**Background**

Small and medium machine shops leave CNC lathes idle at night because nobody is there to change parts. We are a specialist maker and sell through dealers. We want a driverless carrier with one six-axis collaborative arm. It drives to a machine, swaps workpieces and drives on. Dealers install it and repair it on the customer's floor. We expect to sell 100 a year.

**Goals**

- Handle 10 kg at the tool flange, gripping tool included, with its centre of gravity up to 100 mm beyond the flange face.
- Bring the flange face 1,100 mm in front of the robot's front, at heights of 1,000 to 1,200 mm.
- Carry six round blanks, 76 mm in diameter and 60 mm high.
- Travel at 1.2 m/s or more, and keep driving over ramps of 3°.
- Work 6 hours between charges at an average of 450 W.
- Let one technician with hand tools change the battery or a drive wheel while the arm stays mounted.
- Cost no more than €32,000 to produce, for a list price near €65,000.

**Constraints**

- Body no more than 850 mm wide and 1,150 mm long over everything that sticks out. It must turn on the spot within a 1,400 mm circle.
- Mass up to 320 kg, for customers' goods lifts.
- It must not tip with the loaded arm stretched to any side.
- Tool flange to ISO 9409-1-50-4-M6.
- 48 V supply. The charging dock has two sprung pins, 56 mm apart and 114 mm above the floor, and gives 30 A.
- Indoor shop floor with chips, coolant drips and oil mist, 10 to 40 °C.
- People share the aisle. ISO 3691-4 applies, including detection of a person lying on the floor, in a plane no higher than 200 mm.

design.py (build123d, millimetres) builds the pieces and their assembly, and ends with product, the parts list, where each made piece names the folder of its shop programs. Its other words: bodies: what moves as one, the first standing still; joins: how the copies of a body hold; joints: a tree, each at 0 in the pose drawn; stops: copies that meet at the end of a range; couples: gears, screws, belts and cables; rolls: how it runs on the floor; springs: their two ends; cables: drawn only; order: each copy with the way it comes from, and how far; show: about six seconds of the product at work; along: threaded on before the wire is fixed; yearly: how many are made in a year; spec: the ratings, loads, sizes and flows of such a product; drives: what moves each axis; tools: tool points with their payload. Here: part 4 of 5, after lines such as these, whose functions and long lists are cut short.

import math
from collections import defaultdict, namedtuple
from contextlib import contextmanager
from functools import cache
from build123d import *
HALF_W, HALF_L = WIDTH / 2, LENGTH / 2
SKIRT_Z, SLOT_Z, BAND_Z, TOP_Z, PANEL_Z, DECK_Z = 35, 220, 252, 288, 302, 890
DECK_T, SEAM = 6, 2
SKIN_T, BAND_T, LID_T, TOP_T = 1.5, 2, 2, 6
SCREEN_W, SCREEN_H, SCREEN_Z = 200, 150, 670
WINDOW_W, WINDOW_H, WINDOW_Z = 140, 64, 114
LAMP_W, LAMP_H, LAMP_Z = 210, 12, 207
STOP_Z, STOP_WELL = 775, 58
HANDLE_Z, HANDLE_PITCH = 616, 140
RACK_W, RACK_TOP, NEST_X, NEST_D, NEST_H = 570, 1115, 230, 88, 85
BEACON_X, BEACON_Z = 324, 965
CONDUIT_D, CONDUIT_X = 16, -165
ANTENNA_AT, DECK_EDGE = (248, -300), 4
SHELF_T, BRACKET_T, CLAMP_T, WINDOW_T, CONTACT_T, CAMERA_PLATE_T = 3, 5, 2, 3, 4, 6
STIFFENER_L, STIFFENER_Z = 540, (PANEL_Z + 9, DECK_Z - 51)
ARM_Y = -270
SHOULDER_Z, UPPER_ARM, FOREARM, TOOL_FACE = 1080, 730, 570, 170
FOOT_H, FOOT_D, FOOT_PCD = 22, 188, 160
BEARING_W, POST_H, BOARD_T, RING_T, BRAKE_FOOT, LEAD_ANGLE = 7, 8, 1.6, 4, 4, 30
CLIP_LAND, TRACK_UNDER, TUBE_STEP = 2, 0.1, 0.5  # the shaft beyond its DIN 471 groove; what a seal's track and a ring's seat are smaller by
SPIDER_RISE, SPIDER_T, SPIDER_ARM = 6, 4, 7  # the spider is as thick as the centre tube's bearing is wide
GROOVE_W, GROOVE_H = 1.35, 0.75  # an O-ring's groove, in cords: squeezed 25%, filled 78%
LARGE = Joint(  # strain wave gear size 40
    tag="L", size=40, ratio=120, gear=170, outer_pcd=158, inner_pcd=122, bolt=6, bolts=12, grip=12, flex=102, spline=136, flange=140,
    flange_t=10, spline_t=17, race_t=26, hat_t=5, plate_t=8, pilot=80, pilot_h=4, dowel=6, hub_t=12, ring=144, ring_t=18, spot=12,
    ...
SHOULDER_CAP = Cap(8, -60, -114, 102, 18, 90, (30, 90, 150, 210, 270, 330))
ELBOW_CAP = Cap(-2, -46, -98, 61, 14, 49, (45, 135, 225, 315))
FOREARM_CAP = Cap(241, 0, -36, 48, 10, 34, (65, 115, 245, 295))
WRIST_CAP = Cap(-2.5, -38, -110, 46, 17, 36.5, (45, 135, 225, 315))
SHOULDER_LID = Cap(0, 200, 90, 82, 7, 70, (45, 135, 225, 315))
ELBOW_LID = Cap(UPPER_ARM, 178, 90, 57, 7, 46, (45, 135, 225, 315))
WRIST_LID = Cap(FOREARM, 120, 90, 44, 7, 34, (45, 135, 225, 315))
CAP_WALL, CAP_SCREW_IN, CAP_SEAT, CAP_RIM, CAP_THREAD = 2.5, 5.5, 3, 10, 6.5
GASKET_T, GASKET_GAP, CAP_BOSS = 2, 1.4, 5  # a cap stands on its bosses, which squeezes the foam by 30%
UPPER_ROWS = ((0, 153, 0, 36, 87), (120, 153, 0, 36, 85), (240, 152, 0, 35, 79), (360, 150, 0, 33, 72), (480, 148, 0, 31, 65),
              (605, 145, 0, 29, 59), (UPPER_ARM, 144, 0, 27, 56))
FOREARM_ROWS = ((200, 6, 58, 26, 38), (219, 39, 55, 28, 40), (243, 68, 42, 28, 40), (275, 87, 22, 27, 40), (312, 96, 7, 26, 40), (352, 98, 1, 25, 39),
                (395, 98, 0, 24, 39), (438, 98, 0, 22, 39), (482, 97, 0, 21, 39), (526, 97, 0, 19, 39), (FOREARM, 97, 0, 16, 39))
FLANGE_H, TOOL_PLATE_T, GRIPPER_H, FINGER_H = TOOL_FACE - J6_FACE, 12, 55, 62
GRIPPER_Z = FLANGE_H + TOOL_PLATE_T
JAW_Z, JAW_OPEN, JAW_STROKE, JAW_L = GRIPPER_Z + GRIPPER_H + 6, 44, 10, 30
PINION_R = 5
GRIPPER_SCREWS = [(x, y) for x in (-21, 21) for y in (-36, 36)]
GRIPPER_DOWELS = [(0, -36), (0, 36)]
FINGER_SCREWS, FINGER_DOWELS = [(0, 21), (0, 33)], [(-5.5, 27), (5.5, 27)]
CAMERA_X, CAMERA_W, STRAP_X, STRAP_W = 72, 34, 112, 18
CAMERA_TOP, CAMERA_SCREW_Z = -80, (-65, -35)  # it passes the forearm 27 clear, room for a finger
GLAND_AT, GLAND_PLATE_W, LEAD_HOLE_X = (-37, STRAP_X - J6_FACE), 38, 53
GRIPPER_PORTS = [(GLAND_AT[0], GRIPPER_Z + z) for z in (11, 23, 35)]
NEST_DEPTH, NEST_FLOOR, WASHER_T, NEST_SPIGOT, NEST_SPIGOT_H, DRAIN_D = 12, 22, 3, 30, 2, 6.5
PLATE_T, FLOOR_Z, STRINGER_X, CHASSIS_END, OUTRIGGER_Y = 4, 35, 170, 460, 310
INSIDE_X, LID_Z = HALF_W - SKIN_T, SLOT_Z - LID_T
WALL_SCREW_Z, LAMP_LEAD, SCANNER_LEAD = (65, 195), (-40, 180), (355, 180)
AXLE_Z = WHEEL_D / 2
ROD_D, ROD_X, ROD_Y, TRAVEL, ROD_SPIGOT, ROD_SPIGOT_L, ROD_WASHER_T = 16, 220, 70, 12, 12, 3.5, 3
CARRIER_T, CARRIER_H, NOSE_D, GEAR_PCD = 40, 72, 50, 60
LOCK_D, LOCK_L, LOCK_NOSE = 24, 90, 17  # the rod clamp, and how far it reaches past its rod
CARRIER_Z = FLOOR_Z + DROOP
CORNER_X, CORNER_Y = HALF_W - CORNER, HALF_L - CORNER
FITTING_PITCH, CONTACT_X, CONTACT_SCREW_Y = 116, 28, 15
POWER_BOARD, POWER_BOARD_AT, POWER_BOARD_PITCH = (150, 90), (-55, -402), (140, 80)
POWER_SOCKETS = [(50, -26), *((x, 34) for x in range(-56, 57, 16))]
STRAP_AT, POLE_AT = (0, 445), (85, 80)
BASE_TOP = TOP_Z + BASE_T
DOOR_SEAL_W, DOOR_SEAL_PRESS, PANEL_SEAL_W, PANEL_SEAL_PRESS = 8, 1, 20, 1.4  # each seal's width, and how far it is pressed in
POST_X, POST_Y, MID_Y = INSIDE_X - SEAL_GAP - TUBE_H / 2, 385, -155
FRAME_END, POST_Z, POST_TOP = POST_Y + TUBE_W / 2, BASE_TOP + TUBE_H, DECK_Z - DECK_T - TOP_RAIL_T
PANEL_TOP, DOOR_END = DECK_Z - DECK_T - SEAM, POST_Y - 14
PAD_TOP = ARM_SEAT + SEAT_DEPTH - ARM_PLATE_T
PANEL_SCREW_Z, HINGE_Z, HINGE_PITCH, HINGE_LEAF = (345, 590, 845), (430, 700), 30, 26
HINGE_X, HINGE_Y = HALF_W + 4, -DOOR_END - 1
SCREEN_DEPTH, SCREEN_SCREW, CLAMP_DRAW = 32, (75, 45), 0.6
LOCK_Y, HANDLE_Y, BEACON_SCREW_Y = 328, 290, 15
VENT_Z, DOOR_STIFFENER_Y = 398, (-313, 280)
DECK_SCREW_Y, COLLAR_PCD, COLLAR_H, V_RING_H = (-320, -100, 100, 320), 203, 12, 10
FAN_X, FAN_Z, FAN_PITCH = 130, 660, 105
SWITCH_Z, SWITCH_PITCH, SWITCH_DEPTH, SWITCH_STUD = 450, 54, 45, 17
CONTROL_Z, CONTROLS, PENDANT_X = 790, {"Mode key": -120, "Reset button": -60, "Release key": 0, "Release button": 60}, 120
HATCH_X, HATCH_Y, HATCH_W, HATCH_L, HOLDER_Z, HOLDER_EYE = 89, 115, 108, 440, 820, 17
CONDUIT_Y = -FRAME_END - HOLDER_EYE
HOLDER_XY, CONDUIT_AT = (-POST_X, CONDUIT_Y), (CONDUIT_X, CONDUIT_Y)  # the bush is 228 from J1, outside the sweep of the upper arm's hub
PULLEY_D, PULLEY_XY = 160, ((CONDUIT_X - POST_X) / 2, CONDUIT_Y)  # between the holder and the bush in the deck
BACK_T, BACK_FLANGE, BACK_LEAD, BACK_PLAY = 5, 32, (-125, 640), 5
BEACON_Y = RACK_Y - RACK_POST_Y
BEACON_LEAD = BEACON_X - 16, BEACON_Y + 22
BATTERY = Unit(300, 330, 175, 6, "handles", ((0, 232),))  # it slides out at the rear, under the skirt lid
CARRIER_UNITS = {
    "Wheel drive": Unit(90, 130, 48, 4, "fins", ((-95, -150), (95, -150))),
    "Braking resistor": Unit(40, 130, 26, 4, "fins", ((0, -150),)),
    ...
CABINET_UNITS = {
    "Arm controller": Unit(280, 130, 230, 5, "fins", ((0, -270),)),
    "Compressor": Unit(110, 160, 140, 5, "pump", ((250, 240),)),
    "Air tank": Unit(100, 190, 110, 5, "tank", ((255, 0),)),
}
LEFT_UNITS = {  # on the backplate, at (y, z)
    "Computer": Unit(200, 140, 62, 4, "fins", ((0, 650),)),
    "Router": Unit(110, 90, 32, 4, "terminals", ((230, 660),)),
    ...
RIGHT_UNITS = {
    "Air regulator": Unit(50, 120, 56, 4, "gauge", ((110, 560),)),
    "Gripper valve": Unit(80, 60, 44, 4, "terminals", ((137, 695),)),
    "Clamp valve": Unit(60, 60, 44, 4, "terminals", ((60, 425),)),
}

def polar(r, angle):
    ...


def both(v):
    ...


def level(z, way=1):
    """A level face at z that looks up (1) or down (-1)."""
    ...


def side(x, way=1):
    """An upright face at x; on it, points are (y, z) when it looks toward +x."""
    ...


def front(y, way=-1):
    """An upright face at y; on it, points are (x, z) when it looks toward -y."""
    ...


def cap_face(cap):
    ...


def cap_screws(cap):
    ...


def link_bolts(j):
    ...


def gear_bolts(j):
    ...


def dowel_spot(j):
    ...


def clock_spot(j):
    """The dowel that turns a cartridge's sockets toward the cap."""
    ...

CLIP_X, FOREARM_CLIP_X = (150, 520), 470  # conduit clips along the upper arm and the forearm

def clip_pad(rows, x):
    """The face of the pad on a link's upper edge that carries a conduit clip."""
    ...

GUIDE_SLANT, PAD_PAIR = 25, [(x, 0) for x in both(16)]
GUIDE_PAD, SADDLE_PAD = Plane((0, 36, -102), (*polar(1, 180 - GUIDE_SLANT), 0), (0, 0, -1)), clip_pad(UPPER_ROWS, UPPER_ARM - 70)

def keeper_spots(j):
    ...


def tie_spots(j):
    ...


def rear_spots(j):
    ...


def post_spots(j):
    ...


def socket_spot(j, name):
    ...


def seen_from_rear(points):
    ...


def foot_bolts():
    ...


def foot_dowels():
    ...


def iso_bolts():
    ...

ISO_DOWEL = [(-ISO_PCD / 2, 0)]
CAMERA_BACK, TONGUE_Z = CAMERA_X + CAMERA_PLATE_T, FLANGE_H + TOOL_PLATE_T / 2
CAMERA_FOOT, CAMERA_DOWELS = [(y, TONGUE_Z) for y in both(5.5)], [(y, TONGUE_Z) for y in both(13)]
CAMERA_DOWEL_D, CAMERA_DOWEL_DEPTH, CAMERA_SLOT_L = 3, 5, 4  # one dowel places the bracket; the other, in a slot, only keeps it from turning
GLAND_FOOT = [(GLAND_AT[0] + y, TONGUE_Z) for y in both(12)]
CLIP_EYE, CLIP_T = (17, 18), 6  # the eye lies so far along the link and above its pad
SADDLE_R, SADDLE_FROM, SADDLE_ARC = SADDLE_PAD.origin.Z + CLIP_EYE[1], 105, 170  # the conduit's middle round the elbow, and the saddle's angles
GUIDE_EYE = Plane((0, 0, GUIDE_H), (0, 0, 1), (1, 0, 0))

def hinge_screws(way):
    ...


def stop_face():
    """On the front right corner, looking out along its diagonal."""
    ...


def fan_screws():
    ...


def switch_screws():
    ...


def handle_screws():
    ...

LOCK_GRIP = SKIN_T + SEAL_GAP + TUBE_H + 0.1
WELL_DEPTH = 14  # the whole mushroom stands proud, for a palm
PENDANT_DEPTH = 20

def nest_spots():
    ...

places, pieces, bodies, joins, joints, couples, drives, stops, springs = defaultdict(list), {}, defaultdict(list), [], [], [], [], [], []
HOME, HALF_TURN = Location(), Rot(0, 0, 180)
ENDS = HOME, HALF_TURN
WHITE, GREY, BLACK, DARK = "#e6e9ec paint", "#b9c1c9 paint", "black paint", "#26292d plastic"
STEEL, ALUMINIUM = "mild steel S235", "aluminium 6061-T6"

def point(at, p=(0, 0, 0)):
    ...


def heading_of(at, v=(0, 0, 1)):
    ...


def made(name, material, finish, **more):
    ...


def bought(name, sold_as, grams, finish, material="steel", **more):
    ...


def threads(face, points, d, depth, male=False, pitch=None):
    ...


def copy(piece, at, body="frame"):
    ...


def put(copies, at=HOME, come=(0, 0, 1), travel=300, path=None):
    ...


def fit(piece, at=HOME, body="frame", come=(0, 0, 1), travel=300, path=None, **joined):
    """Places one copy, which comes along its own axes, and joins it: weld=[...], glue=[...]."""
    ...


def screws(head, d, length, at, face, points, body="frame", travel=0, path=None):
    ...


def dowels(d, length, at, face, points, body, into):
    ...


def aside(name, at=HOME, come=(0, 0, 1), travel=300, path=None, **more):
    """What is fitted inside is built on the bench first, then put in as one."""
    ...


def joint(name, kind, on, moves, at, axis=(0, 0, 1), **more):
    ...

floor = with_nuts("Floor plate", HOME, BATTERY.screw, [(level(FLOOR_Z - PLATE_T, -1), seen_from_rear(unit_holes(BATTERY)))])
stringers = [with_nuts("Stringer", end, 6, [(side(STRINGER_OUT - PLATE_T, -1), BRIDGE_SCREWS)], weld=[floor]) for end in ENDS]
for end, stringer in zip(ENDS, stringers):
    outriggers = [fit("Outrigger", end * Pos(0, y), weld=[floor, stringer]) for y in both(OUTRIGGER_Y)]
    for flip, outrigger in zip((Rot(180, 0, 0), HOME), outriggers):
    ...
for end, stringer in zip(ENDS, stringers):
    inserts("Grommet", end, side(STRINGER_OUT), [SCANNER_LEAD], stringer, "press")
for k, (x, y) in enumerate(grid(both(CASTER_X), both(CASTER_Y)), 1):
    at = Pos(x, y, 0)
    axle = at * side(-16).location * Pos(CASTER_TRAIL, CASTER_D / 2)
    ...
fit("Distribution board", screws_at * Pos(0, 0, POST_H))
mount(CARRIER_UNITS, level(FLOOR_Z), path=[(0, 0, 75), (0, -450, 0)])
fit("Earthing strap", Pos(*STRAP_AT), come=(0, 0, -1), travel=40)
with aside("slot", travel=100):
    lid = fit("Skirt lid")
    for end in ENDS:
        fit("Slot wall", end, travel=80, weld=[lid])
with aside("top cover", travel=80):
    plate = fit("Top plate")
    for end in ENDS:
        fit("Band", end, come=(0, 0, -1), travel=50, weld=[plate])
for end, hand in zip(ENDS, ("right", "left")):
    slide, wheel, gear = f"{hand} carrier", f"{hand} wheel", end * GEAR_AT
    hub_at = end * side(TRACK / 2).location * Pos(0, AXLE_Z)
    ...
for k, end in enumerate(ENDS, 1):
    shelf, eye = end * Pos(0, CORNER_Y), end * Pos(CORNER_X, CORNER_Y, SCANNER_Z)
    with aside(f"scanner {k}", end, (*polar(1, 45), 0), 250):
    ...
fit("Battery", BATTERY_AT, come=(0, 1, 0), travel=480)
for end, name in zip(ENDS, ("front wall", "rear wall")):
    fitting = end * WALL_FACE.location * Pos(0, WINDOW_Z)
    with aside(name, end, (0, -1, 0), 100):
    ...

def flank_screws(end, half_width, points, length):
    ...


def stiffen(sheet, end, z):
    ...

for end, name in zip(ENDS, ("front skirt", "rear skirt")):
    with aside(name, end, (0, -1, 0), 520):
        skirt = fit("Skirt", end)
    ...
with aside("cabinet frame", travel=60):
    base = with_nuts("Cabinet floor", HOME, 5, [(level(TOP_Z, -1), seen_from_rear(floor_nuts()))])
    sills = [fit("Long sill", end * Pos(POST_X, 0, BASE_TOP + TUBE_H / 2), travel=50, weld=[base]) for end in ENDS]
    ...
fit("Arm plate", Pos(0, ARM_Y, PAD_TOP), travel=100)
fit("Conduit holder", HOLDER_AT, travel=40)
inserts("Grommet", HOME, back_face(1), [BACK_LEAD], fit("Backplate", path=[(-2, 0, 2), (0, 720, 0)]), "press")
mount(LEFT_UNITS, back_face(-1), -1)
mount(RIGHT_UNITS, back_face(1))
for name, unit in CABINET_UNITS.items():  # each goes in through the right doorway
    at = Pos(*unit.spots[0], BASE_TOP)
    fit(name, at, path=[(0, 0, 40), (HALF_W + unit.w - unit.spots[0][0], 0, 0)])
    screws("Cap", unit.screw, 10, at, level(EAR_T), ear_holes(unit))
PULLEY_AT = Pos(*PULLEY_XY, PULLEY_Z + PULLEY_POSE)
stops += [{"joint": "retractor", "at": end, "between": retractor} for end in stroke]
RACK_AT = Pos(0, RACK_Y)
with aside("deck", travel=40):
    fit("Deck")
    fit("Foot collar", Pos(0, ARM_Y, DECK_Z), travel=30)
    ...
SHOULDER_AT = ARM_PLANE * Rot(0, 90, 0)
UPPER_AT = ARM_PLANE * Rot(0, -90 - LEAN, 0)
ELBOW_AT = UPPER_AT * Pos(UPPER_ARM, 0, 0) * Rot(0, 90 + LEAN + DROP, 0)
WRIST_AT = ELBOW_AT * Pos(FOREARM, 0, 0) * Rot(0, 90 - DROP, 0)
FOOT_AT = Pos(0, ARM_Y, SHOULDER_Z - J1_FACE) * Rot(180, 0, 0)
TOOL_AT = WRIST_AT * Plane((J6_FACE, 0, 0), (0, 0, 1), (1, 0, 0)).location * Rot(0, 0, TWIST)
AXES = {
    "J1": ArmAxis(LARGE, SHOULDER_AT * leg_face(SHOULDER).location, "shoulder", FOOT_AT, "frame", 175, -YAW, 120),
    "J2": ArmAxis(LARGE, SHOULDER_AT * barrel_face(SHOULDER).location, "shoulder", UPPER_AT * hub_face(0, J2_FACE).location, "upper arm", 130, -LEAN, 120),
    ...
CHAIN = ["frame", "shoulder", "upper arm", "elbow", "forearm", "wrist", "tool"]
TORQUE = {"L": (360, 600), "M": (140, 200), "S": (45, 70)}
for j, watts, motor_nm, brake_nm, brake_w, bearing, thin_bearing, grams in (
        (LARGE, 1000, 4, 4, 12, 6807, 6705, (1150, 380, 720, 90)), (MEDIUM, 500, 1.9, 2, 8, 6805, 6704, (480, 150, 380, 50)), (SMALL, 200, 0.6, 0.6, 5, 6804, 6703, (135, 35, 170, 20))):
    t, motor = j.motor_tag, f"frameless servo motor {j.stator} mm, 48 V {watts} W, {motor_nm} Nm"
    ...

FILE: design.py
def cartridge(name):
    """Builds one joint on the bench, slides it into its housing, bolts it to the seat and seals it."""
    j, fixed, housing, turning, link, limit, pose, speed = AXES[name]
    t, m, rotor, rear = j.tag, j.motor_tag, f"{name} rotor", (0, 0, -1)
    deep = lambda at, depth: at * Pos(0, 0, -depth)

    def bearing(kind, depth, body):
        rings = copy(f"{kind} bearing inner {m}", deep(fixed, depth), body), copy(f"{kind} bearing outer {m}", deep(fixed, depth), housing)
        put(rings, fixed, rear, 80)
        return rings[0]

    def set_screw(at, body, seat):
        screws("Set", 2.5, 4, at, side(seat / 2 + 4), [(0, RING_T / 2)], body, path=[(0, 0, (j.encoder - seat) / 2 + 0.5), (0, -20, 0)])

    with aside(f"{name} cartridge", fixed, travel=j.tube_end + 20):
        case = fit(f"Motor housing {t}", fixed, housing)
        dowels(j.dowel, j.keeper + 2, fixed, level(-j.hat_end - 0.5, -1), clock_spot(j), housing, case)
        fit(f"Wave washer {m}", deep(fixed, j.front_bearing), housing, rear, 80)
        front_ring = bearing("Shaft", j.front_shoulder, rotor)
        stator = fit(f"Stator {m}", fixed, housing, rear, 70, glue=[case])
        with aside(f"{name} rotor", fixed, rear, j.tube_end):  # a sleeve through the empty seal bore backs the front bearing's inner ring while both are pressed on
            shaft = fit(f"Rotor shaft {m}", fixed, rotor)
            magnets = fit(f"Magnet rotor {m}", fixed, rotor, rear, 90, glue=[shaft])
        fit(f"End plate {m}", fixed, housing, rear, 60, press=[case])
        joins.extend([ring, shaft, "press"] for ring in (front_ring, bearing("Locating", j.plate_end, rotor)))
        fit(f"Bearing circlip {m}", deep(fixed, j.rear_clip_end), rotor, rear, 40, snap=[shaft])
        put([copy(f"Brake {m}", fixed, housing), copy(f"Brake disc {m}", fixed, rotor)], fixed, rear, 50)
        screws("Cap", j.small, j.rear_length, fixed, level(-j.plate_end - BRAKE_FOOT, -1), seen_from_rear(rear_spots(j)), housing)
        fit(f"Motor encoder ring {m}", deep(fixed, j.shaft_end), rotor, rear, 20)
        set_screw(deep(fixed, j.shaft_end), rotor, j.shaft - 3)
        back = fixed * level(-j.brake_end, -1).location
        put([copy("Spacer", back * Pos(*p), housing) for p in post_spots(j)], back, travel=20)
        fit(f"Drive board {m}", back * Pos(0, 0, POST_H), housing, travel=20)
        put([copy("Spider spacer", back * Pos(*p, POST_H + BOARD_T), housing) for p in post_spots(j)], back, travel=20)
        fit(f"Shaft seal {m}", fixed * level(-j.nose, -1).location, housing, rear, j.nose + 5, press=[case])  # open toward the gear
        fit(f"Rim O-ring {t}", deep(fixed, j.hat_end - GROOVE_H * j.cord / 2), housing, travel=j.seat)
        gear = [copy(f"{part} {t}", at, body) for part, at, body in (
            ("Wave generator", fixed, rotor), ("Flexspline", fixed, housing), ("Output bearing outer", fixed, housing),
            ("Output bearing inner", turning, link), ("Circular spline", turning, link))]
        put(gear, fixed, travel=j.seat)
        fit(f"Circlip {m}", deep(fixed, j.clip_end - 0.02), rotor, travel=20, snap=[shaft])
        screws("Cap", j.small, j.tie_length, fixed, level(-j.tie_top), tie_spots(j), housing)
        fit(f"Spline O-ring {t}", deep(turning, j.flange_t + GROOVE_H * j.cord / 2), link, travel=20)
        with aside(f"{name} flange", fixed, travel=j.tube_end + 10):
            flange = fit(f"Output flange {t}", turning, link)
            fit(f"Tip seal {m}", deep(turning, j.flange_back), link, rear, 20, press=[flange])
            fit(f"Centre tube {m}", turning, link, rear, 30, glue=[flange])
            dowels(j.dowel, j.keeper + 2, turning, level(-j.flange_t), dowel_spot(j), link, flange)
        screws("Cap", j.small, j.keeper, turning, level(-j.small - 0.5), keeper_spots(j), link)
        ring_at = deep(fixed, j.output_ring + RING_T) * HALF_TURN  # its screw faces away from the sockets
        with aside(f"{name} output ring", fixed, rear, 20):
            ring = fit(f"Output encoder ring {m}", ring_at, link)
            joins.append([bearing("Tube", j.tube_end, link), ring, "press"])
        set_screw(ring_at, link, j.tube - TUBE_STEP)
        spider = back * Pos(0, 0, POST_H + BOARD_T + SPIDER_RISE)
        fit(f"Spider {m}", spider, housing, travel=20)
        screws("Button", 3, 8, spider, level(SPIDER_T), post_spots(j), housing)
    screws("Cap", j.bolt, j.bolt_length, fixed, level(-j.race_top), gear_bolts(j), housing)
    fit(f"Output seal {t}", deep(fixed, j.flange_t), housing, travel=30, press=[f"{housing.capitalize()} housing-1"])

    on, moves = sorted((housing, link), key=CHAIN.index)
    way = -1 if name == "J1" else 1
    joint(name, "hinge", on, moves, deep(fixed, j.race_end - j.race_t / 2), (0, 0, way), range=[-limit - pose, limit - pose])
    joint(rotor, "hinge", housing, rotor, deep(fixed, j.seat), (0, 0, way))
    couples.append({"follows": rotor, "drive": name, "ratio": (j.ratio + 1) * (1 if moves == link else -1), "between": [gear[0], gear[4 if moves == link else 1]], "unit": True})
    drives.append({"joint": name, "by": [stator, magnets], "rated": TORQUE[m][0], "peak": TORQUE[m][1], "speed": speed, "brake": True})


def bolt_link(name):
    axis = AXES[name]
    screws("Cap", axis.j.bolt, axis.j.bolt_length, axis.turning, level(axis.j.hub_t), link_bolts(axis.j), axis.link, 120)


for name in ("Shoulder housing", "Elbow housing", "Wrist housing", "Upper arm", "Forearm"):
    made(name, "aluminium A356", WHITE)  # the foundry heat-treats them to T6, which is no step here
for name in ("Shoulder cap", "Elbow cap", "Forearm cap", "Wrist cap", "Conduit clip", "Conduit guide", "Conduit saddle"):
    made(name, "PA12", "#17181b plastic")
for name in ("Shoulder lid", "Elbow lid", "Wrist lid"):
    made(name, "PA12", WHITE)
bought("Wrist strap", "NBR band 18x3, bore 85 when free", 20, "black rubber", "rubber NBR")
made("Foot", ALUMINIUM, WHITE)
made("Tool flange", ALUMINIUM, "aluminium")
bought("Conduit collar", "split stop collar that clamps a 16 conduit", 4, "black plastic", "PA6")
for name in ("Tool plate", "Camera bracket", "Gland bracket", "Finger"):
    made(name, ALUMINIUM, "#24272c anodised")
GRIPPER = "parallel gripper, double-acting pneumatic cylinder 6 bar, 400 N a jaw, jaws coupled by rack and pinion, with grip-keeping spring and position sensor"
bought("Gripper", GRIPPER, 750, "#2f3338 paint", "aluminium")
bought("Gripper pinion", GRIPPER, 5, "steel")
bought("Jaw", GRIPPER, 90, "blackened steel", threads=threads(level(JAW_Z), FINGER_SCREWS, 5, 12))
bought("Camera", "smart camera with lens and ring light 24 V 9 W", 380, "#1d2024 paint", "aluminium", threads=threads(side(CAMERA_BACK, -1), [(0, z) for z in CAMERA_SCREW_Z], 4, 8))

# The cartridge in each housing's leg goes in first, its leads plugged in on the bench and their free ends led out under the cap.
with aside("arm", travel=200):
    shoulder = fit("Shoulder housing", SHOULDER_AT, "shoulder")
    fit("V-ring", Pos(0, ARM_Y, DECK_Z + COLLAR_H), "shoulder", (0, 0, -1), 90, press=[shoulder])
    cartridge("J1")
    cartridge("J2")
    foot = fit("Foot", FOOT_AT, travel=30)
    bolt_link("J1")
    dowels(8, 20, FOOT_AT, level(FOOT_H - 12), foot_dowels(), "frame", foot)
    fit("Upper arm", UPPER_AT, "upper arm", (0, 1, 0), 30)
    bolt_link("J2")
    with aside("elbow", ELBOW_AT, (0, -1, 0), 30):
        fit("Elbow housing", ELBOW_AT, "elbow")
        cartridge("J4")
        cartridge("J3")
    bolt_link("J3")
    fit("Forearm", ELBOW_AT, "forearm", (1, 0, 0), 30)
    bolt_link("J4")
    with aside("wrist", WRIST_AT, (0, -1, 0), 30):
        fit("Wrist housing", WRIST_AT, "wrist")
        cartridge("J6")
        cartridge("J5")
        fit("Wrist strap", WRIST_AT * side(STRAP_X - STRAP_W / 2).location, "wrist", travel=70, press=["Wrist housing-1"])
        fit("Tool flange", TOOL_AT, "tool", travel=30)
        bolt_link("J6")
    bolt_link("J5")
    for name, cap, at, body in (("Shoulder cap", SHOULDER_CAP, SHOULDER_AT, "shoulder"), ("Elbow cap", ELBOW_CAP, ELBOW_AT, "elbow"), ("Forearm cap", FOREARM_CAP, ELBOW_AT, "forearm"),
                                ("Wrist cap", WRIST_CAP, WRIST_AT, "wrist"), ("Shoulder lid", SHOULDER_LID, UPPER_AT, "upper arm"), ("Elbow lid", ELBOW_LID, UPPER_AT, "upper arm"),
                                ("Wrist lid", WRIST_LID, ELBOW_AT, "forearm")):
        rim = at * cap_face(cap).location
        made(f"{name} gasket", "foam", "black rubber")
        fit(f"{name} gasket", rim, body, travel=30)
        fit(name, rim * Pos(0, 0, GASKET_GAP), body, travel=30)
        screws("Button", 3, 10, rim, level(GASKET_GAP + CAP_SEAT), cap_screws(cap), body)
screws("Cap", 10, 40, Pos(0, ARM_Y), level(PAD_TOP, -1), foot_bolts())
CLIPS = [(UPPER_AT * clip_pad(UPPER_ROWS, x).location, "upper arm") for x in CLIP_X] + [(ELBOW_AT * clip_pad(FOREARM_ROWS, FOREARM_CLIP_X).location, "forearm")]
for at, body in CLIPS:
    fit("Conduit clip", at, body, travel=30)
    screws("Button", 5, 12, at, level(CLIP_T), [(0, 0)], body)
GUIDE_AT = SHOULDER_AT * GUIDE_PAD.location
for name, at, body, come in (("Conduit guide", GUIDE_AT, "shoulder", (0, 0, 1)), ("Conduit saddle", UPPER_AT * SADDLE_PAD.location, "upper arm", (0, 1, 0))):
    fit(name, at, body, come, 70)
    screws("Button", 5, 12, at, level(CLIP_T), PAD_PAIR, body)
fit("Conduit collar", CLIPS[-1][0] * side(CLIP_EYE[0] + 7).location * Pos(0, CLIP_EYE[1]), "forearm", (0, 1, 0), 30)

with aside("tool plate", TOOL_AT, travel=140):
    plate = fit("Tool plate", TOOL_AT, "tool")
    dowels(6, 16, TOOL_AT, level(FLANGE_H + 10, -1), ISO_DOWEL, "tool", plate)
    dowels(4, 12, TOOL_AT, level(GRIPPER_Z - 6), GRIPPER_DOWELS, "tool", plate)
    with aside("camera bracket", TOOL_AT, (1, 0, 0), 30):
        dowels(CAMERA_DOWEL_D, 10, TOOL_AT, side(CAMERA_BACK - 10.5), CAMERA_DOWELS, "tool", fit("Camera bracket", TOOL_AT, "tool"))
    fit("Gland bracket", TOOL_AT, "tool", (1, 0, 0), 30)
    screws("Button", 4, 16, TOOL_AT, side(CAMERA_BACK), CAMERA_FOOT + GLAND_FOOT, "tool")
    fit("Conduit gland", TOOL_AT * side(CAMERA_BACK).location * Pos(*GLAND_AT), "tool", travel=30)
    fit("Camera", TOOL_AT, "tool", (1, 0, 0), 60)
    screws("Button", 4, 12, TOOL_AT, side(CAMERA_X, -1), [(0, z) for z in CAMERA_SCREW_Z], "tool")
screws("Cap", 6, 16, TOOL_AT, level(GRIPPER_Z - 7), iso_bolts(), "tool")
JAWS = [(TOOL_AT * end, f"jaw {k}") for k, end in enumerate(ENDS, 1)]
gripper = [copy("Gripper", TOOL_AT, "tool"), *(copy("Jaw", at, body) for at, body in JAWS), copy("Gripper pinion", TOOL_AT, "pinion")]
put(gripper, TOOL_AT, travel=70)
screws("Cap", 5, 30, TOOL_AT, level(GRIPPER_Z + 20), GRIPPER_SCREWS, "tool", 140)
for (at, body), jaw in zip(JAWS, gripper[1:]):
    with aside(f"finger on {body}", at, travel=30):
        dowels(3, 10, at, level(JAW_Z + 5.5, -1), seen_from_rear(FINGER_DOWELS), body, fit("Finger", at, body))
    screws("Cap", 5, 16, at, level(JAW_Z + 8), FINGER_SCREWS, body)
    joint(body, "slide", "tool", body, at * Pos(0, JAW_OPEN - JAW_L / 2, JAW_Z - 14), (0, -1, 0), range=[0, JAW_STROKE])
    stops += [{"joint": body, "at": end, "between": [jaw, gripper[0]]} for end in (0, JAW_STROKE)]
joint("pinion", "hinge", "tool", "pinion", TOOL_AT * Pos(0, 0, JAW_Z - 30))
couples += [{"follows": "pinion", "drive": "jaw 1", "ratio": -math.degrees(1 / PINION_R), "between": [gripper[3], gripper[1]], "unit": True},
            {"follows": "jaw 2", "drive": "pinion", "ratio": -math.radians(PINION_R), "between": gripper[2:], "unit": True}]
drives.append({"joint": "jaw 1", "by": gripper[:2], "rated": 400, "peak": 400, "speed": 100})

# ---------------------------------------------------------------- panels and doors
PANEL_FACE = front(-HALF_L).location
for end, sill, rail in zip(ENDS, sills, rails):
    fit("Door seal", end, come=(1, 0, 0), travel=30, glue=[sill, rail])
for end, name in zip(ENDS, ("Front panel", "Rear panel")):
    with aside(name.lower(), end, (0, -1, 0), 160):
        panel, well = fit(name, end), end * stop_face().location
        for z in STIFFENER_Z:
            stiffen(panel, end, z)
        for z in (BASE_TOP - PANEL_SEAL_PRESS, DECK_Z - DECK_T + PANEL_SEAL_PRESS - PANEL_SEAL_W):
            fit("Panel seal", end * Pos(0, 0, z), come=(0, 1, 0), travel=140, glue=[panel])
        fit("Stop well", well, travel=50, glue=[panel])
        fit("Stop button", well * Pos(0, 0, -WELL_DEPTH), travel=50)
        fit("Stop contacts", well * Pos(0, 0, -WELL_DEPTH - 3), come=(0, 0, -1), travel=30)
        if end is HOME:
            fit("Screen", PANEL_FACE * Pos(0, SCREEN_Z), travel=50)
            for at in (PANEL_FACE * Pos(0, SCREEN_Z + dz) for dz in both(SCREEN_SCREW[1])):
                fit("Screen clamp", at, come=(0, 0, -1), travel=50)
                screws("Cap", 4, 8, at, level(-SCREEN_DEPTH - CLAMP_DRAW - CLAMP_T, -1), [(x, 0) for x in both(SCREEN_SCREW[0])])
        else:
            fit("Main switch", end * PANEL_FACE * Pos(0, SWITCH_Z, -SKIN_T), come=(0, 0, -1), travel=40)
            screws("Button", 4, 10, end * PANEL_FACE * Pos(0, SWITCH_Z), level(0), switch_screws())
            for control, x in CONTROLS.items():
                fit(control, end * PANEL_FACE * Pos(x, CONTROL_Z), travel=30)
                fit("Contact block", end * PANEL_FACE * Pos(x, CONTROL_Z, -SKIN_T), come=(0, 0, -1), travel=30)
            pendant = end * PANEL_FACE * Pos(PENDANT_X, CONTROL_Z)
            fit("Pendant socket", pendant, travel=30)
            fit("Pendant nut", pendant * Pos(0, 0, -SKIN_T - 4), come=(0, 0, -1), travel=30)
            fit("Bridging cap", pendant, travel=20)
            for x in both(FAN_X):
                fit("Fan", end * PANEL_FACE * Pos(x, FAN_Z, -SKIN_T) * Rot(180, 0, 0), travel=40)
                screws("Button", 4, 10, end * PANEL_FACE * Pos(x, FAN_Z), level(0), fan_screws())
    flank_screws(end, HALF_W, [(-POST_Y, z) for z in PANEL_SCREW_Z], 16)
for end, hand in zip(ENDS, ("right", "left")):
    door, lock, flank = f"{hand} door", f"{hand} lock", end * side(HALF_W).location
    knuckles, key = [end * Pos(HINGE_X, HINGE_Y, z) for z in HINGE_Z], flank * Pos(LOCK_Y, HANDLE_Z)
    hooked = {"at": point(end, (HALF_W, DOOR_END, 0)), "axis": [0, 0, 1], "angle": 4}  # the cam goes in behind its post first
    with aside(door, end, path=[(0, -25, 0), (120, 0, 0)], turn=hooked):
        sheet, inside = fit("Door", end, door), end * side(INSIDE_X, -1).location
        for y in DOOR_STIFFENER_Y:
            fit("Stiffener", inside * Pos(-y, (POST_Z + POST_TOP) / 2) * side(0).location, door, (0, 1, 0), 40, glue=[sheet])
        fit("Outlet filter", inside * Pos(0, VENT_Z), door, travel=30, glue=[sheet])
        fit("Door handle", flank * Pos(HANDLE_Y, HANDLE_Z) * Rot(0, 0, 90), door, travel=30)
        screws("Cap", 5, 10, end, side(INSIDE_X, -1), [(-y, z) for y, z in handle_screws()], door)
        barrel = copy("Lock body", key, door), copy("Lock spindle", key, lock)
        put(barrel, key, travel=60)
        fit("Lock nut", key * Pos(0, 0, -SKIN_T - 4), door, (0, 0, -1), 40)
        fit("Lock cam", key, lock, (0, 0, -1), 20)
        screws("Button", 5, 10, key, level(-LOCK_GRIP - 3, -1), [(0, 0)], lock)
        for at in knuckles:
            leaves = copy("Frame leaf", at), copy("Door leaf", at, door)
            put(leaves, end, (1, 0, 0), 20)
        screws("Flat", 5, 12, end, side(HINGE_X), hinge_screws(1), door)
        put([copy("Hinge nut", end * side(INSIDE_X, -1).location * Pos(-y, z), door) for y, z in hinge_screws(1)], end, (-1, 0, 0), 15)
    screws("Flat", 5, 20, end, side(HINGE_X), hinge_screws(-1))
    joint(lock, "hinge", door, lock, key * Pos(0, 0, -8), range=[0, 90], holds_by=list(barrel))
    joint(door, "hinge", "frame", door, knuckles[0], (0, 0, -1), range=[0, 180], after={lock: 90})
    stops += [{"joint": lock, "at": angle, "between": list(barrel)} for angle in (0, 90)] + [{"joint": door, "at": 180, "between": list(leaves)}]
fit("Blank", RACK_AT * Pos(*nest_spots()[0], RACK_TOP + NEST_H - NEST_DEPTH), travel=40, rests=nests[:1])

# ================================================================ cables and air lines, but for the conduit
# Supply rails
#   48 V, 100 A peak: battery > 100 A fuse > isolator > contactors K1 and K2 in series > fuse block > two wheel drives (30 A fuses; 15 A, 45 A peak each),
#     the arm controller (60 A) and the compressor (10 A). Every return goes to the block's bar, and from there to the battery. 16 mm2 trunk, 6 and 10 mm2 branches.
#   48 V, 10 A, ahead of the contactors: K1's inlet > the block's 15 A way > converter. The BMS keeps a tenth of the charge back for it.
#   48 V, 30 A: charging contacts, their leads soldered on from behind > the battery's charging port, which is dead until the dock calls.
#   24 V, 10 A of 20: converter > distribution board > fused outputs for tool camera (0.4 A), screen (0.35 A), computer, safety controller, tool controller,
#     router, and the logic and brakes of the arm controller and of the wheel drives.
#   Arm, 48 V: four feeds from the arm controller's fused outputs, through the centre tubes; it limits their sum to 60 A.
#     J1 and J2: one each, 4 mm2, 30 A fuse, XT60 (21 A rated, 36 A peak). J3: 2.5 mm2, 15 A fuse, XT30 (10 A, 15 A). J4 > J5 > J6: the same (12.5 A, 19 A).
#   Arm, 24 V 2.4 A for the brakes, with a CAN pair: arm controller > J1 > J2 > J3 > J4 > J5 > J6. The jumper on J6's board is closed to end the CAN line.
# Loads
#   Joint motors: three phases from each joint's drive board (L 25 A, 45 A peak; M 12 A, 20 A; S 5 A, 8 A). Joint brakes: that board's brake output.
#     Both encoder rings: read by the chips on the board's two faces, the motor's for its drive processor and the output's for its monitor.
#   Tool camera and screen: a two-core lead each from the distribution board, the camera's through the conduit. Scanners and pendant socket: safety controller.
#   Wheel motors, with their brakes and encoders: one hybrid cable from each wheel drive.
#   Fans, lamps, beacon, gripper valve and gripper sensor: tool controller. Clamp valve: a safe output of the safety controller.
#   Air, 6 bar: compressor > tank > regulator > gripper valve > two tubes in the conduit > gripper; and regulator > clamp valve > both rod clamps.
#     The clamps lock the suspension whenever the robot stands, and so all 280 kg hold it down while the arm works; air frees them for travel.
# Data
#   Ethernet: router > computer, safety controller, tool controller, pendant socket and both scanners (their scans, for navigation); computer > arm controller and tool camera.
#   CAN: computer > both wheel drives; computer > the battery's BMS. USB: computer > screen and depth camera.
# Stops
#   The safety controller reads both stop buttons and both scanners on two channels, and the wheels' encoders, by which it switches the scanners' fields.
#   Each arm joint reports its angle on two channels, each with its own encoder, reader, bus and processor, in counted and checksummed CAN frames. The arm
#     controller's monitor compares them, and gives "arm stands", "arm slow" and "arm parked" to the safety controller on three pairs of safe outputs;
#     a lost frame drops all three.
#   Without "arm parked" the wheel drives stay off and the clamps shut, while the gripper valve keeps its supply. If it drops on the way, the arm and
#     the wheel drives ramp down. After 0.6 s the drives lose their STO and the clamps shut, but no sooner: at a ramp's foot a locked wheel may hang clear,
#     and then it can't brake.
#   A person in a field: the wheel drives and the arm controller ramp down and hold under power. From 0.6 s on, the wheels' encoders and "arm stands" must say so.
#   If they don't, and 0.6 s after a stop button in any case, it takes away the wheel drives' STO and brake enable, the arm's 24 V and the valves'
#     supply, and opens K1 and K2. All brakes and both clamps close, whatever the motors feed back; the gripper keeps its part.
#   It restarts by the reset button, and only if the mirror contacts of K1 and K2 have closed.
#   Teaching: the mode key picks manual, and a pendant with stop button and three-position enabling switch takes the place of the socket's bridging cap.
#     The wheels stay off and the fields are muted; the arm moves only while that switch is held half way and "arm slow" (250 mm/s) is on.
#   With the contactors open, the release key picks arm or wheels, and their brakes lift on 24 V while the release button is held. The arm's bridges then short
#     their motors, so that it sinks slowly and can be pushed aside. The gripper valve has a manual override.
# Plugs, crimp lugs, terminal boots and cable ties are not drawn
cables = []

RED, BLUE, LEAD, AIR, ORANGE, YELLOW = "red rubber", "#1d2a55 rubber", "#55595e rubber", "#3a8fd0 plastic", "#d9731a rubber", "yellow rubber"


def route(d, *corners):
    """The way of a cable through corners, each (body, point) or a point on the frame, each rounded to four diameters, the conduit's to 200, where there is room."""
    corners = [c if isinstance(c[0], str) else ("frame", c) for c in corners]
    line = [Vector(*p) for _, p in corners]
    ways = [(b - a).normalized() for a, b in zip(line, line[1:])]
    need = [0, *(math.tan(math.radians(u.get_angle(v)) / 2) for u, v in zip(ways, ways[1:])), 0]
    room = [(b - a).length / (m + n or 1) for a, b, m, n in zip(line, line[1:], need, need[1:])]
    through = [(corners[0][0], line[0], ways[0])]
    for k in range(1, len(line) - 1):
        back = need[k] * min(max(4 * d, 200 if d == CONDUIT_D else 0), 0.97 * room[k - 1], 0.97 * room[k])
        through += [(corners[k][0], line[k] - ways[k - 1] * back, ways[k - 1]), (corners[k][0], line[k] + ways[k] * back, ways[k])]
    return [*through, (corners[-1][0], line[-1], ways[-1])]


def lay(d, finish, through):
    cables.append({"d": d, "finish": finish, "through": [[body, [round(v, 2) for v in p], [round(v, 4) for v in way]] for body, p, way in through]})


def run(d, finish, *corners):
    lay(d, finish, route(d, *corners))


def on(body, at, *points):
    return [(body, point(at, p)) for p in points]


def terminal_row(unit):
    return unit.l / 4 if unit.top == "studs" else unit.l / 2 - 12


def floor_unit(name, k=0, end=1, x=0, rise=0):
    """A terminal on a unit that stands on a floor; with rise, the point that far above the unit's floor."""
    unit, z = (CARRIER_UNITS[name], FLOOR_Z) if name in CARRIER_UNITS else (CABINET_UNITS[name], BASE_TOP)
    return unit.spots[k][0] + x, unit.spots[k][1] + end * terminal_row(unit), z + (rise or unit.h)


def tap_off(name, k, end, x, rise):
    return floor_unit(name, k, end, x), floor_unit(name, k, end, x, rise)


def wall_unit(name, end, y, out):
    """A terminal on a unit on the backplate, and the point in front of it at x = out."""
    unit, way = (LEFT_UNITS[name], -1) if name in LEFT_UNITS else (RIGHT_UNITS[name], 1)
    y, z = unit.spots[0][0] + y, unit.spots[0][1] + end * terminal_row(unit)
    return (way * (BACK_T / 2 + unit.h), y, z), (out, y, z)


def board_socket(k, rise):
    """The distribution board's sockets: 0 is its supply, 1 to 8 its outputs."""
    x, y = POWER_SOCKETS[k]
    return [(POWER_BOARD_AT[0] + x, POWER_BOARD_AT[1] + y, FLOOR_Z + z) for z in (POST_H + BOARD_T, rise)]


def link_up(d, finish, rise, first, second):
    """A loop between two terminals on the carrier's floor, each (unit, copy, row, x)."""
    run(d, finish, *tap_off(*first, rise), *tap_off(*second, rise)[::-1])


def to_wall(d, finish, name, y, x, lane, *corners):
    """From the carrier, along a lane at that height and up through the left hatch at x, to the lower terminals of a unit on the backplate."""
    terminal, before = wall_unit(name, -1, y, x)
    run(d, finish, *corners, (x, before[1], lane), before, terminal)


def from_floor(d, finish, name, y, x, lane, *terminal):
    to_wall(d, finish, name, y, x, lane, *tap_off(*terminal, lane - FLOOR_Z))


# 48 V
POLE_Y, POLE_Z, STUD_Y = BATTERY.spots[0][1] + POLE_AT[1], FLOOR_Z + BATTERY.h, HALF_L - SKIN_T - SWITCH_DEPTH
run(9, RED, (-POLE_AT[0], POLE_Y, POLE_Z), *wall_unit("Main fuse", -1, 0, -POLE_AT[0])[::-1])
run(9, RED, *wall_unit("Main fuse", 1, 0, -80), (-80, 420, SWITCH_Z), (-SWITCH_STUD, 420, SWITCH_Z), (-SWITCH_STUD, STUD_Y, SWITCH_Z))
run(9, RED, (SWITCH_STUD, STUD_Y, SWITCH_Z), (SWITCH_STUD, 420, SWITCH_Z), (75, 420, SWITCH_Z), (75, 270, SWITCH_Z), (75, 270, 260), (75, -150, 260),
    *tap_off("Contactor", 1, 1, 0, 225)[::-1])
run(9, BLUE, (POLE_AT[0], POLE_Y, POLE_Z), (POLE_AT[0], POLE_Y, 245), (125, 200, 245), (125, -200, 245), *tap_off("Fuse block", 0, -1, 5, 210)[::-1])
link_up(9, RED, 100, ("Contactor", 1, -1, 0), ("Contactor", 0, -1, 0))
link_up(9, RED, 135, ("Contactor", 0, 1, 0), ("Fuse block", 0, -1, -35))
link_up(7, RED, 90, ("Contactor", 1, 1, 3), ("Fuse block", 0, 1, -35))
for finish, rise, ways, x in ((RED, 80, (-23, 38), 30), (BLUE, 95, (-12, 27), 15)):
    for k, way in enumerate(ways):
        link_up(6, finish, rise, ("Fuse block", 0, 1, way), ("Wheel drive", k, -1, x * (2 * k - 1)))
for finish, way, x, lane in ((RED, 0, 60, 190), (BLUE, 13, 95, 175)):
    run(7, finish, *tap_off("Fuse block", 0, 1, way, lane), (x, -90, FLOOR_Z + lane), (x, -90, 580), *tap_off("Arm controller", 0, 1, x, 580 - BASE_TOP)[::-1])
link_up(4, RED, 60, ("Fuse block", 0, -1, 38), ("Converter", 0, 1, -20))
link_up(4, BLUE, 75, ("Fuse block", 0, -1, 22), ("Converter", 0, 1, 15))
run(5, LEAD, *tap_off("Fuse block", 0, -1, -12, 160), (60, -355, 195), (137, -70, 195), (137, -70, 341), (140, 260, 341), (206, 260, 341))  # to the compressor
for way, colour in ((-1, RED), (1, BLUE)):
    run(6, colour, (way * CONTACT_X, HALF_L - CONTACT_T, WINDOW_Z), (way * CONTACT_X, 430, WINDOW_Z), (way * 80, 430, 140), (way * 80, BATTERY.spots[0][1] + BATTERY.l / 2, 140))
for k, way in enumerate((-1, 1)):
    run(9, ORANGE, *tap_off("Wheel drive", k, 1, -way * 28, 135), (f"{'left' if way < 0 else 'right'} carrier", (way * 60, 0, FLOOR_Z + 135)),
        (f"{'left' if way < 0 else 'right'} carrier", (way * 60, 0, AXLE_Z + 42)))
link_up(4, LEAD, 66, ("Wheel drive", 1, -1, -35), ("Braking resistor", 0, -1, 0))

# 24 V
run(6, LEAD, *tap_off("Converter", 0, -1, 0, 85), *board_socket(0, 85)[::-1])
for k, (name, y, x, lane) in enumerate((("Computer", 40, -100, 240), ("Safety controller", -46, -112, 268), ("Tool controller", -55, -84, 270), ("Router", -44, -135, 252)), 3):
    to_wall(5, LEAD, name, y, x, lane, *board_socket(k, lane - FLOOR_Z))
run(5, LEAD, *board_socket(7, 240), (-52, -90, 275), (-52, -90, 560), *tap_off("Arm controller", 0, 1, -52, 560 - BASE_TOP)[::-1])
run(4, LEAD, *board_socket(8, 112), *tap_off("Wheel drive", 0, -1, 25, 112)[::-1])
link_up(4, LEAD, 108, ("Wheel drive", 0, -1, 35), ("Wheel drive", 1, -1, -22))
run(4, LEAD, *board_socket(2, 205), (-104, -96, 240), (-104, -96, 600), (-70, -420, SCREEN_Z - 15), (-70, SCREEN_DEPTH - HALF_L, SCREEN_Z - 15))  # to the screen

# safety
for k, (y, x, lane) in enumerate(((-34, -136, 260), (-22, -120, 218))):  # each contactor's coil and mirror contact
    to_wall(4, YELLOW, "Safety controller", y, x, lane, *(floor_unit("Contactor", k, 1, -16, z) for z in (52, lane - FLOOR_Z)))
from_floor(5, YELLOW, "Safety controller", -10, -128, 205, "Wheel drive", 0, 1, -33)
from_floor(5, YELLOW, "Safety controller", 2, -112, 195, "Wheel drive", 1, 1, 0)
for y, x, lane in ((-42, -125, 560), (-49, -113, 550)):  # stop and mode to the arm controller; "arm stands", "arm slow" and "arm parked" from it
    terminal, before = wall_unit("Safety controller", 1, y, x)
    run(5, YELLOW, terminal, before, (x, before[1], lane), *tap_off("Arm controller", 0, 1, x, lane - BASE_TOP)[::-1])
run(3, YELLOW, *wall_unit("Safety controller", 1, 44, -120), *wall_unit("Tool controller", 1, -56, -120)[::-1])
EYE_Y, EYE_Z = SCANNER_LEAD


def from_scanner(way, z):
    """From the front (-1) or the rear scanner, through the stringer's grommet and along its inner side."""
    return [(way * x, way * y, z) for x, y in ((CORNER_X - 40, CORNER_Y), (205, CORNER_Y), (205, EYE_Y), (157, EYE_Y))]


OSSD_Z, SCAN_Z = EYE_Z - 5, EYE_Z + 5
to_wall(5, YELLOW, "Safety controller", 14, -136, OSSD_Z, *from_scanner(-1, OSSD_Z), (-157, -90, OSSD_Z))
to_wall(5, YELLOW, "Safety controller", 40, -128, OSSD_Z, *from_scanner(1, OSSD_Z), (157, 52, OSSD_Z), (-90, 52, OSSD_Z))
to_wall(5, LEAD, "Router", -10, -135, 222, *from_scanner(-1, SCAN_Z), (-157, -90, SCAN_Z), (-157, 20, 222))
to_wall(5, LEAD, "Router", 4, -135, 228, *from_scanner(1, SCAN_Z), (157, 285, SCAN_Z), (157, 250, 228))
STOP_BACK = point(stop_face().location, (0, 0, -WELL_DEPTH - 43))
run(4, YELLOW, STOP_BACK, (STOP_BACK[0] - 12, STOP_BACK[1] + 12, STOP_Z - 12), (240, -420, 740), (-140, -420, 700), (-140, -60, 670), *wall_unit("Safety controller", 1, -30, -140)[::-1])
run(4, YELLOW, (-STOP_BACK[0], -STOP_BACK[1], STOP_Z), (12 - STOP_BACK[0], -12 - STOP_BACK[1], STOP_Z - 12), (-240, 420, 740), (-190, 0, 700),
    *wall_unit("Safety controller", 1, 20, -190)[::-1])
for k, (d, x, depth) in enumerate([*((3, x, SKIN_T + 40) for x in CONTROLS.values()), (6, PENDANT_X + 4, PENDANT_DEPTH)]):  # the pendant's: its 24 V, stop button and enabling switch
    drop, lane = HALF_L - 75 + 7 * k, 724 - 7 * k
    terminal, before = wall_unit("Safety controller", 1, 8 * k - 22, -170)
    run(d, YELLOW, (-x, HALF_L - depth, CONTROL_Z), (-x, drop, CONTROL_Z), (-x, drop, lane), (-170, drop, lane), (-170, before[1], lane), before, terminal)

# data
run(5, LEAD, *wall_unit("Computer", 1, 70, -100), *wall_unit("Router", 1, -30, -100)[::-1])
run(5, LEAD, *wall_unit("Tool controller", 1, 18, -90), *wall_unit("Router", -1, 18, -90)[::-1])
run(5, LEAD, *wall_unit("Safety controller", 1, 32, -150), (-150, 2, 560), (-150, 204, 560), *wall_unit("Router", -1, -26, -150)[::-1])
run(5, LEAD, *wall_unit("Router", 1, 40, 4 - PENDANT_X), (4 - PENDANT_X, 300, CONTROL_Z), (4 - PENDANT_X, HALF_L - PENDANT_DEPTH, CONTROL_Z))
run(3, "black rubber", *wall_unit("Router", 1, 20, -80), (-80, 250, 830), (ANTENNA_AT[0], ANTENNA_AT[1] + 200, 830), (*ANTENNA_AT, 830), (*ANTENNA_AT, DECK_Z - 12))
run(5, LEAD, *wall_unit("Computer", 1, -80, -110), (-110, -420, SCREEN_Z), (-40, -420, SCREEN_Z), (-40, SCREEN_DEPTH - HALF_L, SCREEN_Z))
run(5, LEAD, *wall_unit("Computer", -1, -88, -95), (-80, -217, 592), floor_unit("Arm controller", 0, 1, -80))
from_floor(4, LEAD, "Computer", 52, -104, 160, "Wheel drive", 0, 1, -18)
run(4, LEAD, *tap_off("Wheel drive", 0, 1, -5, 110), (-80, -135, 145), (95, -135, 145), *tap_off("Wheel drive", 1, 1, 20, 110)[::-1])
to_wall(4, LEAD, "Computer", 64, -104, 277, (0, -CHASSIS_END - PLATE_T, WINDOW_Z), (0, -440, WINDOW_Z), (0, -440, 140), (30, -362, 170), (30, -360, 277), (15, 0, 277))
to_wall(4, LEAD, "Computer", 80, -104, 260, (-40, 80, POLE_Z - 10), (-40, 80, 260))  # from the battery's BMS

# the tool controller's outputs, and the safety controller's to the clamp valve
(LAMP_X, LAMP_LEAD_Z), (BACK_Y, BACK_Z) = LAMP_LEAD, BACK_LEAD
to_wall(3, LEAD, "Tool controller", -43, -76, 214, (LAMP_X, -488.5, LAMP_Z - 5), (LAMP_X, -476, LAMP_LEAD_Z), (LAMP_X, -440, LAMP_LEAD_Z), (LAMP_X, -360, 214))
to_wall(3, LEAD, "Tool controller", 50, -100, 236, (-LAMP_X, 488.5, LAMP_Z - 5), (-LAMP_X, 476, LAMP_LEAD_Z), (-LAMP_X, 440, LAMP_LEAD_Z), (-159, 420, 195), (-159, 320, 195), (-159, 290, 236))
for x in both(FAN_X):
    run(3, LEAD, *wall_unit("Tool controller", 1, 42 - x / 13, -100), (-100 + x / 13, 440, 520 + x / 13), (x, 485, 520 + x / 13), (x, 485, FAN_Z - 60))
for finish, name, source, y, out, turn, end, dy, lane in ((LEAD, "Gripper valve", "Tool controller", -35, -85, 100, -1, -4, 530),
                                                          (YELLOW, "Clamp valve", "Safety controller", 26, -108, -4, 1, 4, 538)):
    terminal, before = wall_unit(source, 1, y, out)
    run(3, finish, terminal, before, (out, before[1], lane), (-50 + 2 * dy, turn, lane), (-50 + 2 * dy, BACK_Y + dy, lane), (-50 + 2 * dy, BACK_Y + dy, BACK_Z - 6),
        (70 - 2 * dy, BACK_Y + dy, BACK_Z - 6), *wall_unit(name, end, -18, 70 - 2 * dy)[::-1])
run(4, LEAD, *wall_unit("Tool controller", 1, -20, -115), (-115, 180, 845), (*BEACON_LEAD, 845), (*BEACON_LEAD, 922), (BEACON_X, BEACON_Y, 944), (BEACON_X, BEACON_Y, BEACON_Z))

# air
run(6, AIR, (250, 200, BASE_TOP + 140), (250, 200, 470), (255, 50, 470), (255, 50, BASE_TOP + 110))
run(6, AIR, (255, -40, BASE_TOP + 110), (255, -40, 515), (120, 110, 515), (BACK_T / 2 + 46, 110, 515))
run(6, AIR, (BACK_T / 2 + 46, 120, 605), (90, 120, 605), *wall_unit("Gripper valve", -1, 20, 90)[::-1])
run(6, AIR, (BACK_T / 2 + 46, 100, 605), (90, 100, 605), (90, 75, 580), *wall_unit("Clamp valve", 1, 15, 90)[::-1])
for way, hand, y, corners in ((1, "right", 15, [(110, 75, 232), (159, 170, 232)]), (-1, "left", -15, [(110, 45, 135), (110, -15, 135), (0, -60, 135), (-140, -75, 135), (-150, -130, 135)])):
    x, fitting, z = way * ROD_X, way * (ROD_Y + LOCK_L - LOCK_NOSE + 12), CARRIER_Z + CARRIER_H / 2
    run(4, AIR, *wall_unit("Clamp valve", -1, y, 110), *corners, (x, fitting + way * 40, 150), *on(f"{hand} carrier", HOME, (x, fitting + way * 40, z), (x, fitting, z)))

# The arm's leads. Feeds and motor leads are flat: d is their thickness.
HEAVY, LIGHT, SIGNAL, BRAKE_LEAD = 3.5, 2.8, 2.6, 1.2
FEED = "#2a2c30 rubber"


def on_board(name, at, height, turning=False):
    """A point at a height over a joint's drive board, on its housing or on the link that it turns."""
    axis = AXES[name]
    return axis.link if turning else axis.housing, point(axis.fixed, (at[0], -at[1], -axis.j.board - BOARD_T - height))


def plug(name, socket_name, height):
    """Down into a socket from that height."""
    return [on_board(name, socket_spot(AXES[name].j, socket_name), h) for h in (height, 0)]


def up_tube(name, d, angle, height, below=None):
    """From the link, along one side of the centre tube's bore, to a height over the board."""
    j = AXES[name].j
    lane = polar((j.tube_bore - d) / 2 - 1.2, angle)
    return [on_board(name, lane, -j.board - BOARD_T - (below or j.hub_t + 4 * d), True), on_board(name, lane, height)]


def from_controller(d, angle, height, x):
    return [*tap_off("Arm controller", 0, -1, x, 290), *up_tube("J1", d, angle, height, 170)]


def along_upper_arm(y, z):
    return on("upper arm", UPPER_AT, (200, 150 + y, 25 + z), (480, 148 + y, z - 20))


def along_forearm(z):
    return on("forearm", ELBOW_AT, (243, 68, z), (312, 96, z), (440, 98, 8 + z))


run(HEAVY, FEED, *from_controller(HEAVY, 23, 28, 5), *plug("J1", "power", 28))
run(HEAVY, FEED, *from_controller(HEAVY, -20, 22, -15), *on("shoulder", SHOULDER_AT, (72, -64, 5)), *plug("J2", "power", 28))
for k, (angle, x) in enumerate(((-60, -40), (-105, -90))):
    to_elbow = [*from_controller(LIGHT, angle, 26, x), *on("shoulder", SHOULDER_AT, (68, -58, -6 - 6 * k)), *up_tube("J2", LIGHT, -20 - 70 * k, 20)[::-1], *along_upper_arm(10 * k - 10, 10 * k)]
    if k == 0:
        run(LIGHT, FEED, *to_elbow, *up_tube("J3", LIGHT, 23, 20), *plug("J3", "power", 20))
    else:
        run(LIGHT, FEED, *to_elbow, *up_tube("J3", LIGHT, -50, 20), *on("elbow", ELBOW_AT, (49, -40, 0)), *plug("J4", "power", 20))
run(LIGHT, FEED, *plug("J4", "power out", 20)[::-1], *up_tube("J4", LIGHT, 23, 20)[::-1], *along_forearm(0), *up_tube("J5", LIGHT, 0, 20), *plug("J5", "power", 20))
run(LIGHT, FEED, *plug("J5", "power out", 20)[::-1], *on("wrist", WRIST_AT, (36, -38, 10)), *plug("J6", "power", 20))
run(SIGNAL, LEAD, *from_controller(SIGNAL, 80, 24, 30), *plug("J1", "signal", 24))
run(SIGNAL, LEAD, *plug("J1", "signal out", 22)[::-1], *on("shoulder", SHOULDER_AT, (66, -58, 43)), *plug("J2", "signal", 22))
run(SIGNAL, LEAD, *plug("J2", "signal out", 19)[::-1], *up_tube("J2", SIGNAL, 93, 19)[::-1], *along_upper_arm(12, -8), *up_tube("J3", SIGNAL, 110, 19), *plug("J3", "signal", 19))
run(SIGNAL, LEAD, *plug("J3", "signal out", 24)[::-1], *on("elbow", ELBOW_AT, (44, -30, 33)), *plug("J4", "signal", 15))
run(SIGNAL, LEAD, *plug("J4", "signal out", 18)[::-1], *up_tube("J4", SIGNAL, 120, 18)[::-1], *along_forearm(6), *up_tube("J5", SIGNAL, 110, 18), *plug("J5", "signal", 18))
run(SIGNAL, LEAD, *plug("J5", "signal out", 19)[::-1], *on("wrist", WRIST_AT, (34, -34, 26)), *plug("J6", "signal", 15))
for name, axis in AXES.items():
    j, top = axis.j, BOARD_T + POST_H
    slot = lambda r, aside_by=0: tuple(Vector(r, aside_by).rotate(Axis.Z, -LEAD_ANGLE))[:2]
    rim, height = j.board_d / 2 - 2, (16 if j is LARGE else 11) + 3 * j.lead
    run(j.lead, ORANGE, *(on_board(name, slot(r), h) for r, h in ((j.lead_r, j.stator_end - j.board - BOARD_T), (j.lead_r, -top - j.brake_t), (rim, -top), (rim, height))),
        *plug(name, "motor", height))
    start, notch = slot(j.brake / 2 - 1.5, j.slot / 2 + 0.7), slot(rim + 0.5, j.slot / 2 + 0.2)
    run(BRAKE_LEAD, LEAD, *(on_board(name, at, h) for at, h in ((start, -top), (start, 2 - top), (notch, -2), (notch, 9))), *plug(name, "brake", 9))

# The conduit is finely corrugated PA12 robot conduit 16/12, made to flex at a radius of 50; it is drawn without its ribs
# It is held at its two ends: in the cabinet and on the tool. The retractor's pulley draws on it with 25 N, through the bush,
# the shoulder's guide, the clips and the saddle, as far as the stop collar on the forearm; 250 degrees of sliding bends leave 7 N there. From this pose the pulley takes
# back 400 (the elbow frees up to 175, J1 170 and J2 50) and pays out 300, within which the controller's zone keeps the arm. Its points stay with their links
through_clip = lambda k, *along: on(CLIPS[k][1], CLIPS[k][0], *((CLIP_EYE[0] + x, 0, CLIP_EYE[1]) for x in along))
over_saddle = lambda body, at, *along: on(body, at, *((x, SADDLE_PAD.origin.Y, SADDLE_R) for x in along))
loop = on("pulley", PULLEY_AT, *((way * PULLEY_D / 2, 0, z) for way in both(1) for z in (20, -PULLEY_D / 2)[::-way]))
conduit = route(CONDUIT_D, (*HOLDER_XY, HOLDER_Z + 15), (*HOLDER_XY, HOLDER_Z - 20), *loop, (*CONDUIT_AT, DECK_Z - 60), (*CONDUIT_AT, DECK_Z - 10))
conduit += route(CONDUIT_D, (*CONDUIT_AT, DECK_Z + 5), (*CONDUIT_AT, DECK_Z + 45), (-216, -345, 976),
                 *on("shoulder", GUIDE_AT * GUIDE_EYE.location, (0, 0, -45), (0, 0, 0)))
conduit += route(CONDUIT_D, *on("shoulder", GUIDE_AT * GUIDE_EYE.location, (0, 0, 2), (0, 0, 40)), *through_clip(0, -55, -7))
conduit += route(CONDUIT_D, *through_clip(0, 7, 32), *through_clip(1, -32, 32), *over_saddle("upper arm", UPPER_AT, UPPER_ARM - 70, UPPER_ARM))
for body, share in (("upper arm", 0.25), ("elbow", 0.75)):
    at = UPPER_AT * Pos(UPPER_ARM, SADDLE_PAD.origin.Y) * Rot(0, share * AXES["J3"].pose, 0) * Pos(0, 0, SADDLE_R)
    conduit.append((body, at.position, Vector(heading_of(at, (1, 0, 0)))))
conduit += route(CONDUIT_D, *over_saddle("elbow", ELBOW_AT, 0, 55), *through_clip(2, -45, 22))
conduit += route(CONDUIT_D, *through_clip(2, 24, 36), *on("wrist", WRIST_AT, (-44, 70, 100), (35, 30, 200)), *on("tool", TOOL_AT, (185, *GLAND_AT), (CAMERA_BACK - 10, *GLAND_AT)))
lay(CONDUIT_D, "black rubber", conduit)


def in_conduit(d, finish, angle, before, height, after):
    """A lead from the cabinet to the tool, at its angle round the conduit's bore. It turns down into the conduit at height; after(y, z) gives its corners on the tool."""
    aside_by, last, lane = Vector(*polar(3.6, angle)), conduit[0][2], []
    for body, p, way in conduit:
        if (axis := last.cross(way)).length > 1e-6:
            aside_by = aside_by.rotate(Axis((0, 0, 0), axis), last.get_angle(way))
        lane.append((body, p + aside_by, way))
        last = way
    mouth, (x, y, z) = tuple(lane[0][1]), point(TOOL_AT.inverse(), tuple(lane[-1][1]))
    lay(d, finish, route(d, *before, (-280, CONDUIT_Y + 60, height), (-280, mouth[1], height), (*mouth[:2], height), mouth) + lane[1:-1] + route(d, *on("tool", TOOL_AT, (x, y, z), *after(y, z))))


def to_port(k, x):
    return lambda y, z: ((x, y, z), (x, y, -20), (x, GLAND_AT[0], 0), (x, *GRIPPER_PORTS[k]), (35, *GRIPPER_PORTS[k]))


def to_camera(x, out):
    middle, top = CAMERA_BACK + CAMERA_W / 2 + out, CAMERA_TOP + 6
    return lambda y, z: ((x, y, z), (x, y, top), (middle, y, top), (middle, -CAMERA_W / 2, top))


for k, (angle, dy) in enumerate(((324, -5), (36, 5))):
    in_conduit(4, AIR, angle, [*wall_unit("Gripper valve", 1, 3 * dy, 85 + 2 * dy), (85 + 2 * dy, BACK_Y - dy, BACK_Z + 4), (-80, BACK_Y - dy, BACK_Z + 4), (-200 + dy, -100 - dy, 670)],
               848 + 5 * k, to_port(k, LEAD_HOLE_X - 5 + 5 * k))
in_conduit(3, LEAD, 108, [*wall_unit("Tool controller", 1, -46, -225), (-225, 154, 858)], 858, to_port(2, LEAD_HOLE_X + 5))
in_conduit(4.5, LEAD, 180, [*wall_unit("Computer", 1, -55, -120), (-120, -55, 868), (-280, -55, 868)], 868, to_camera(50, 5))
in_conduit(3, LEAD, 252, [*board_socket(1, 190), (-132, -96, 225), (-132, -96, 340), (-260, -96, 420), (-260, -96, 862)], 862, to_camera(55, -5))  # the camera's 24 V
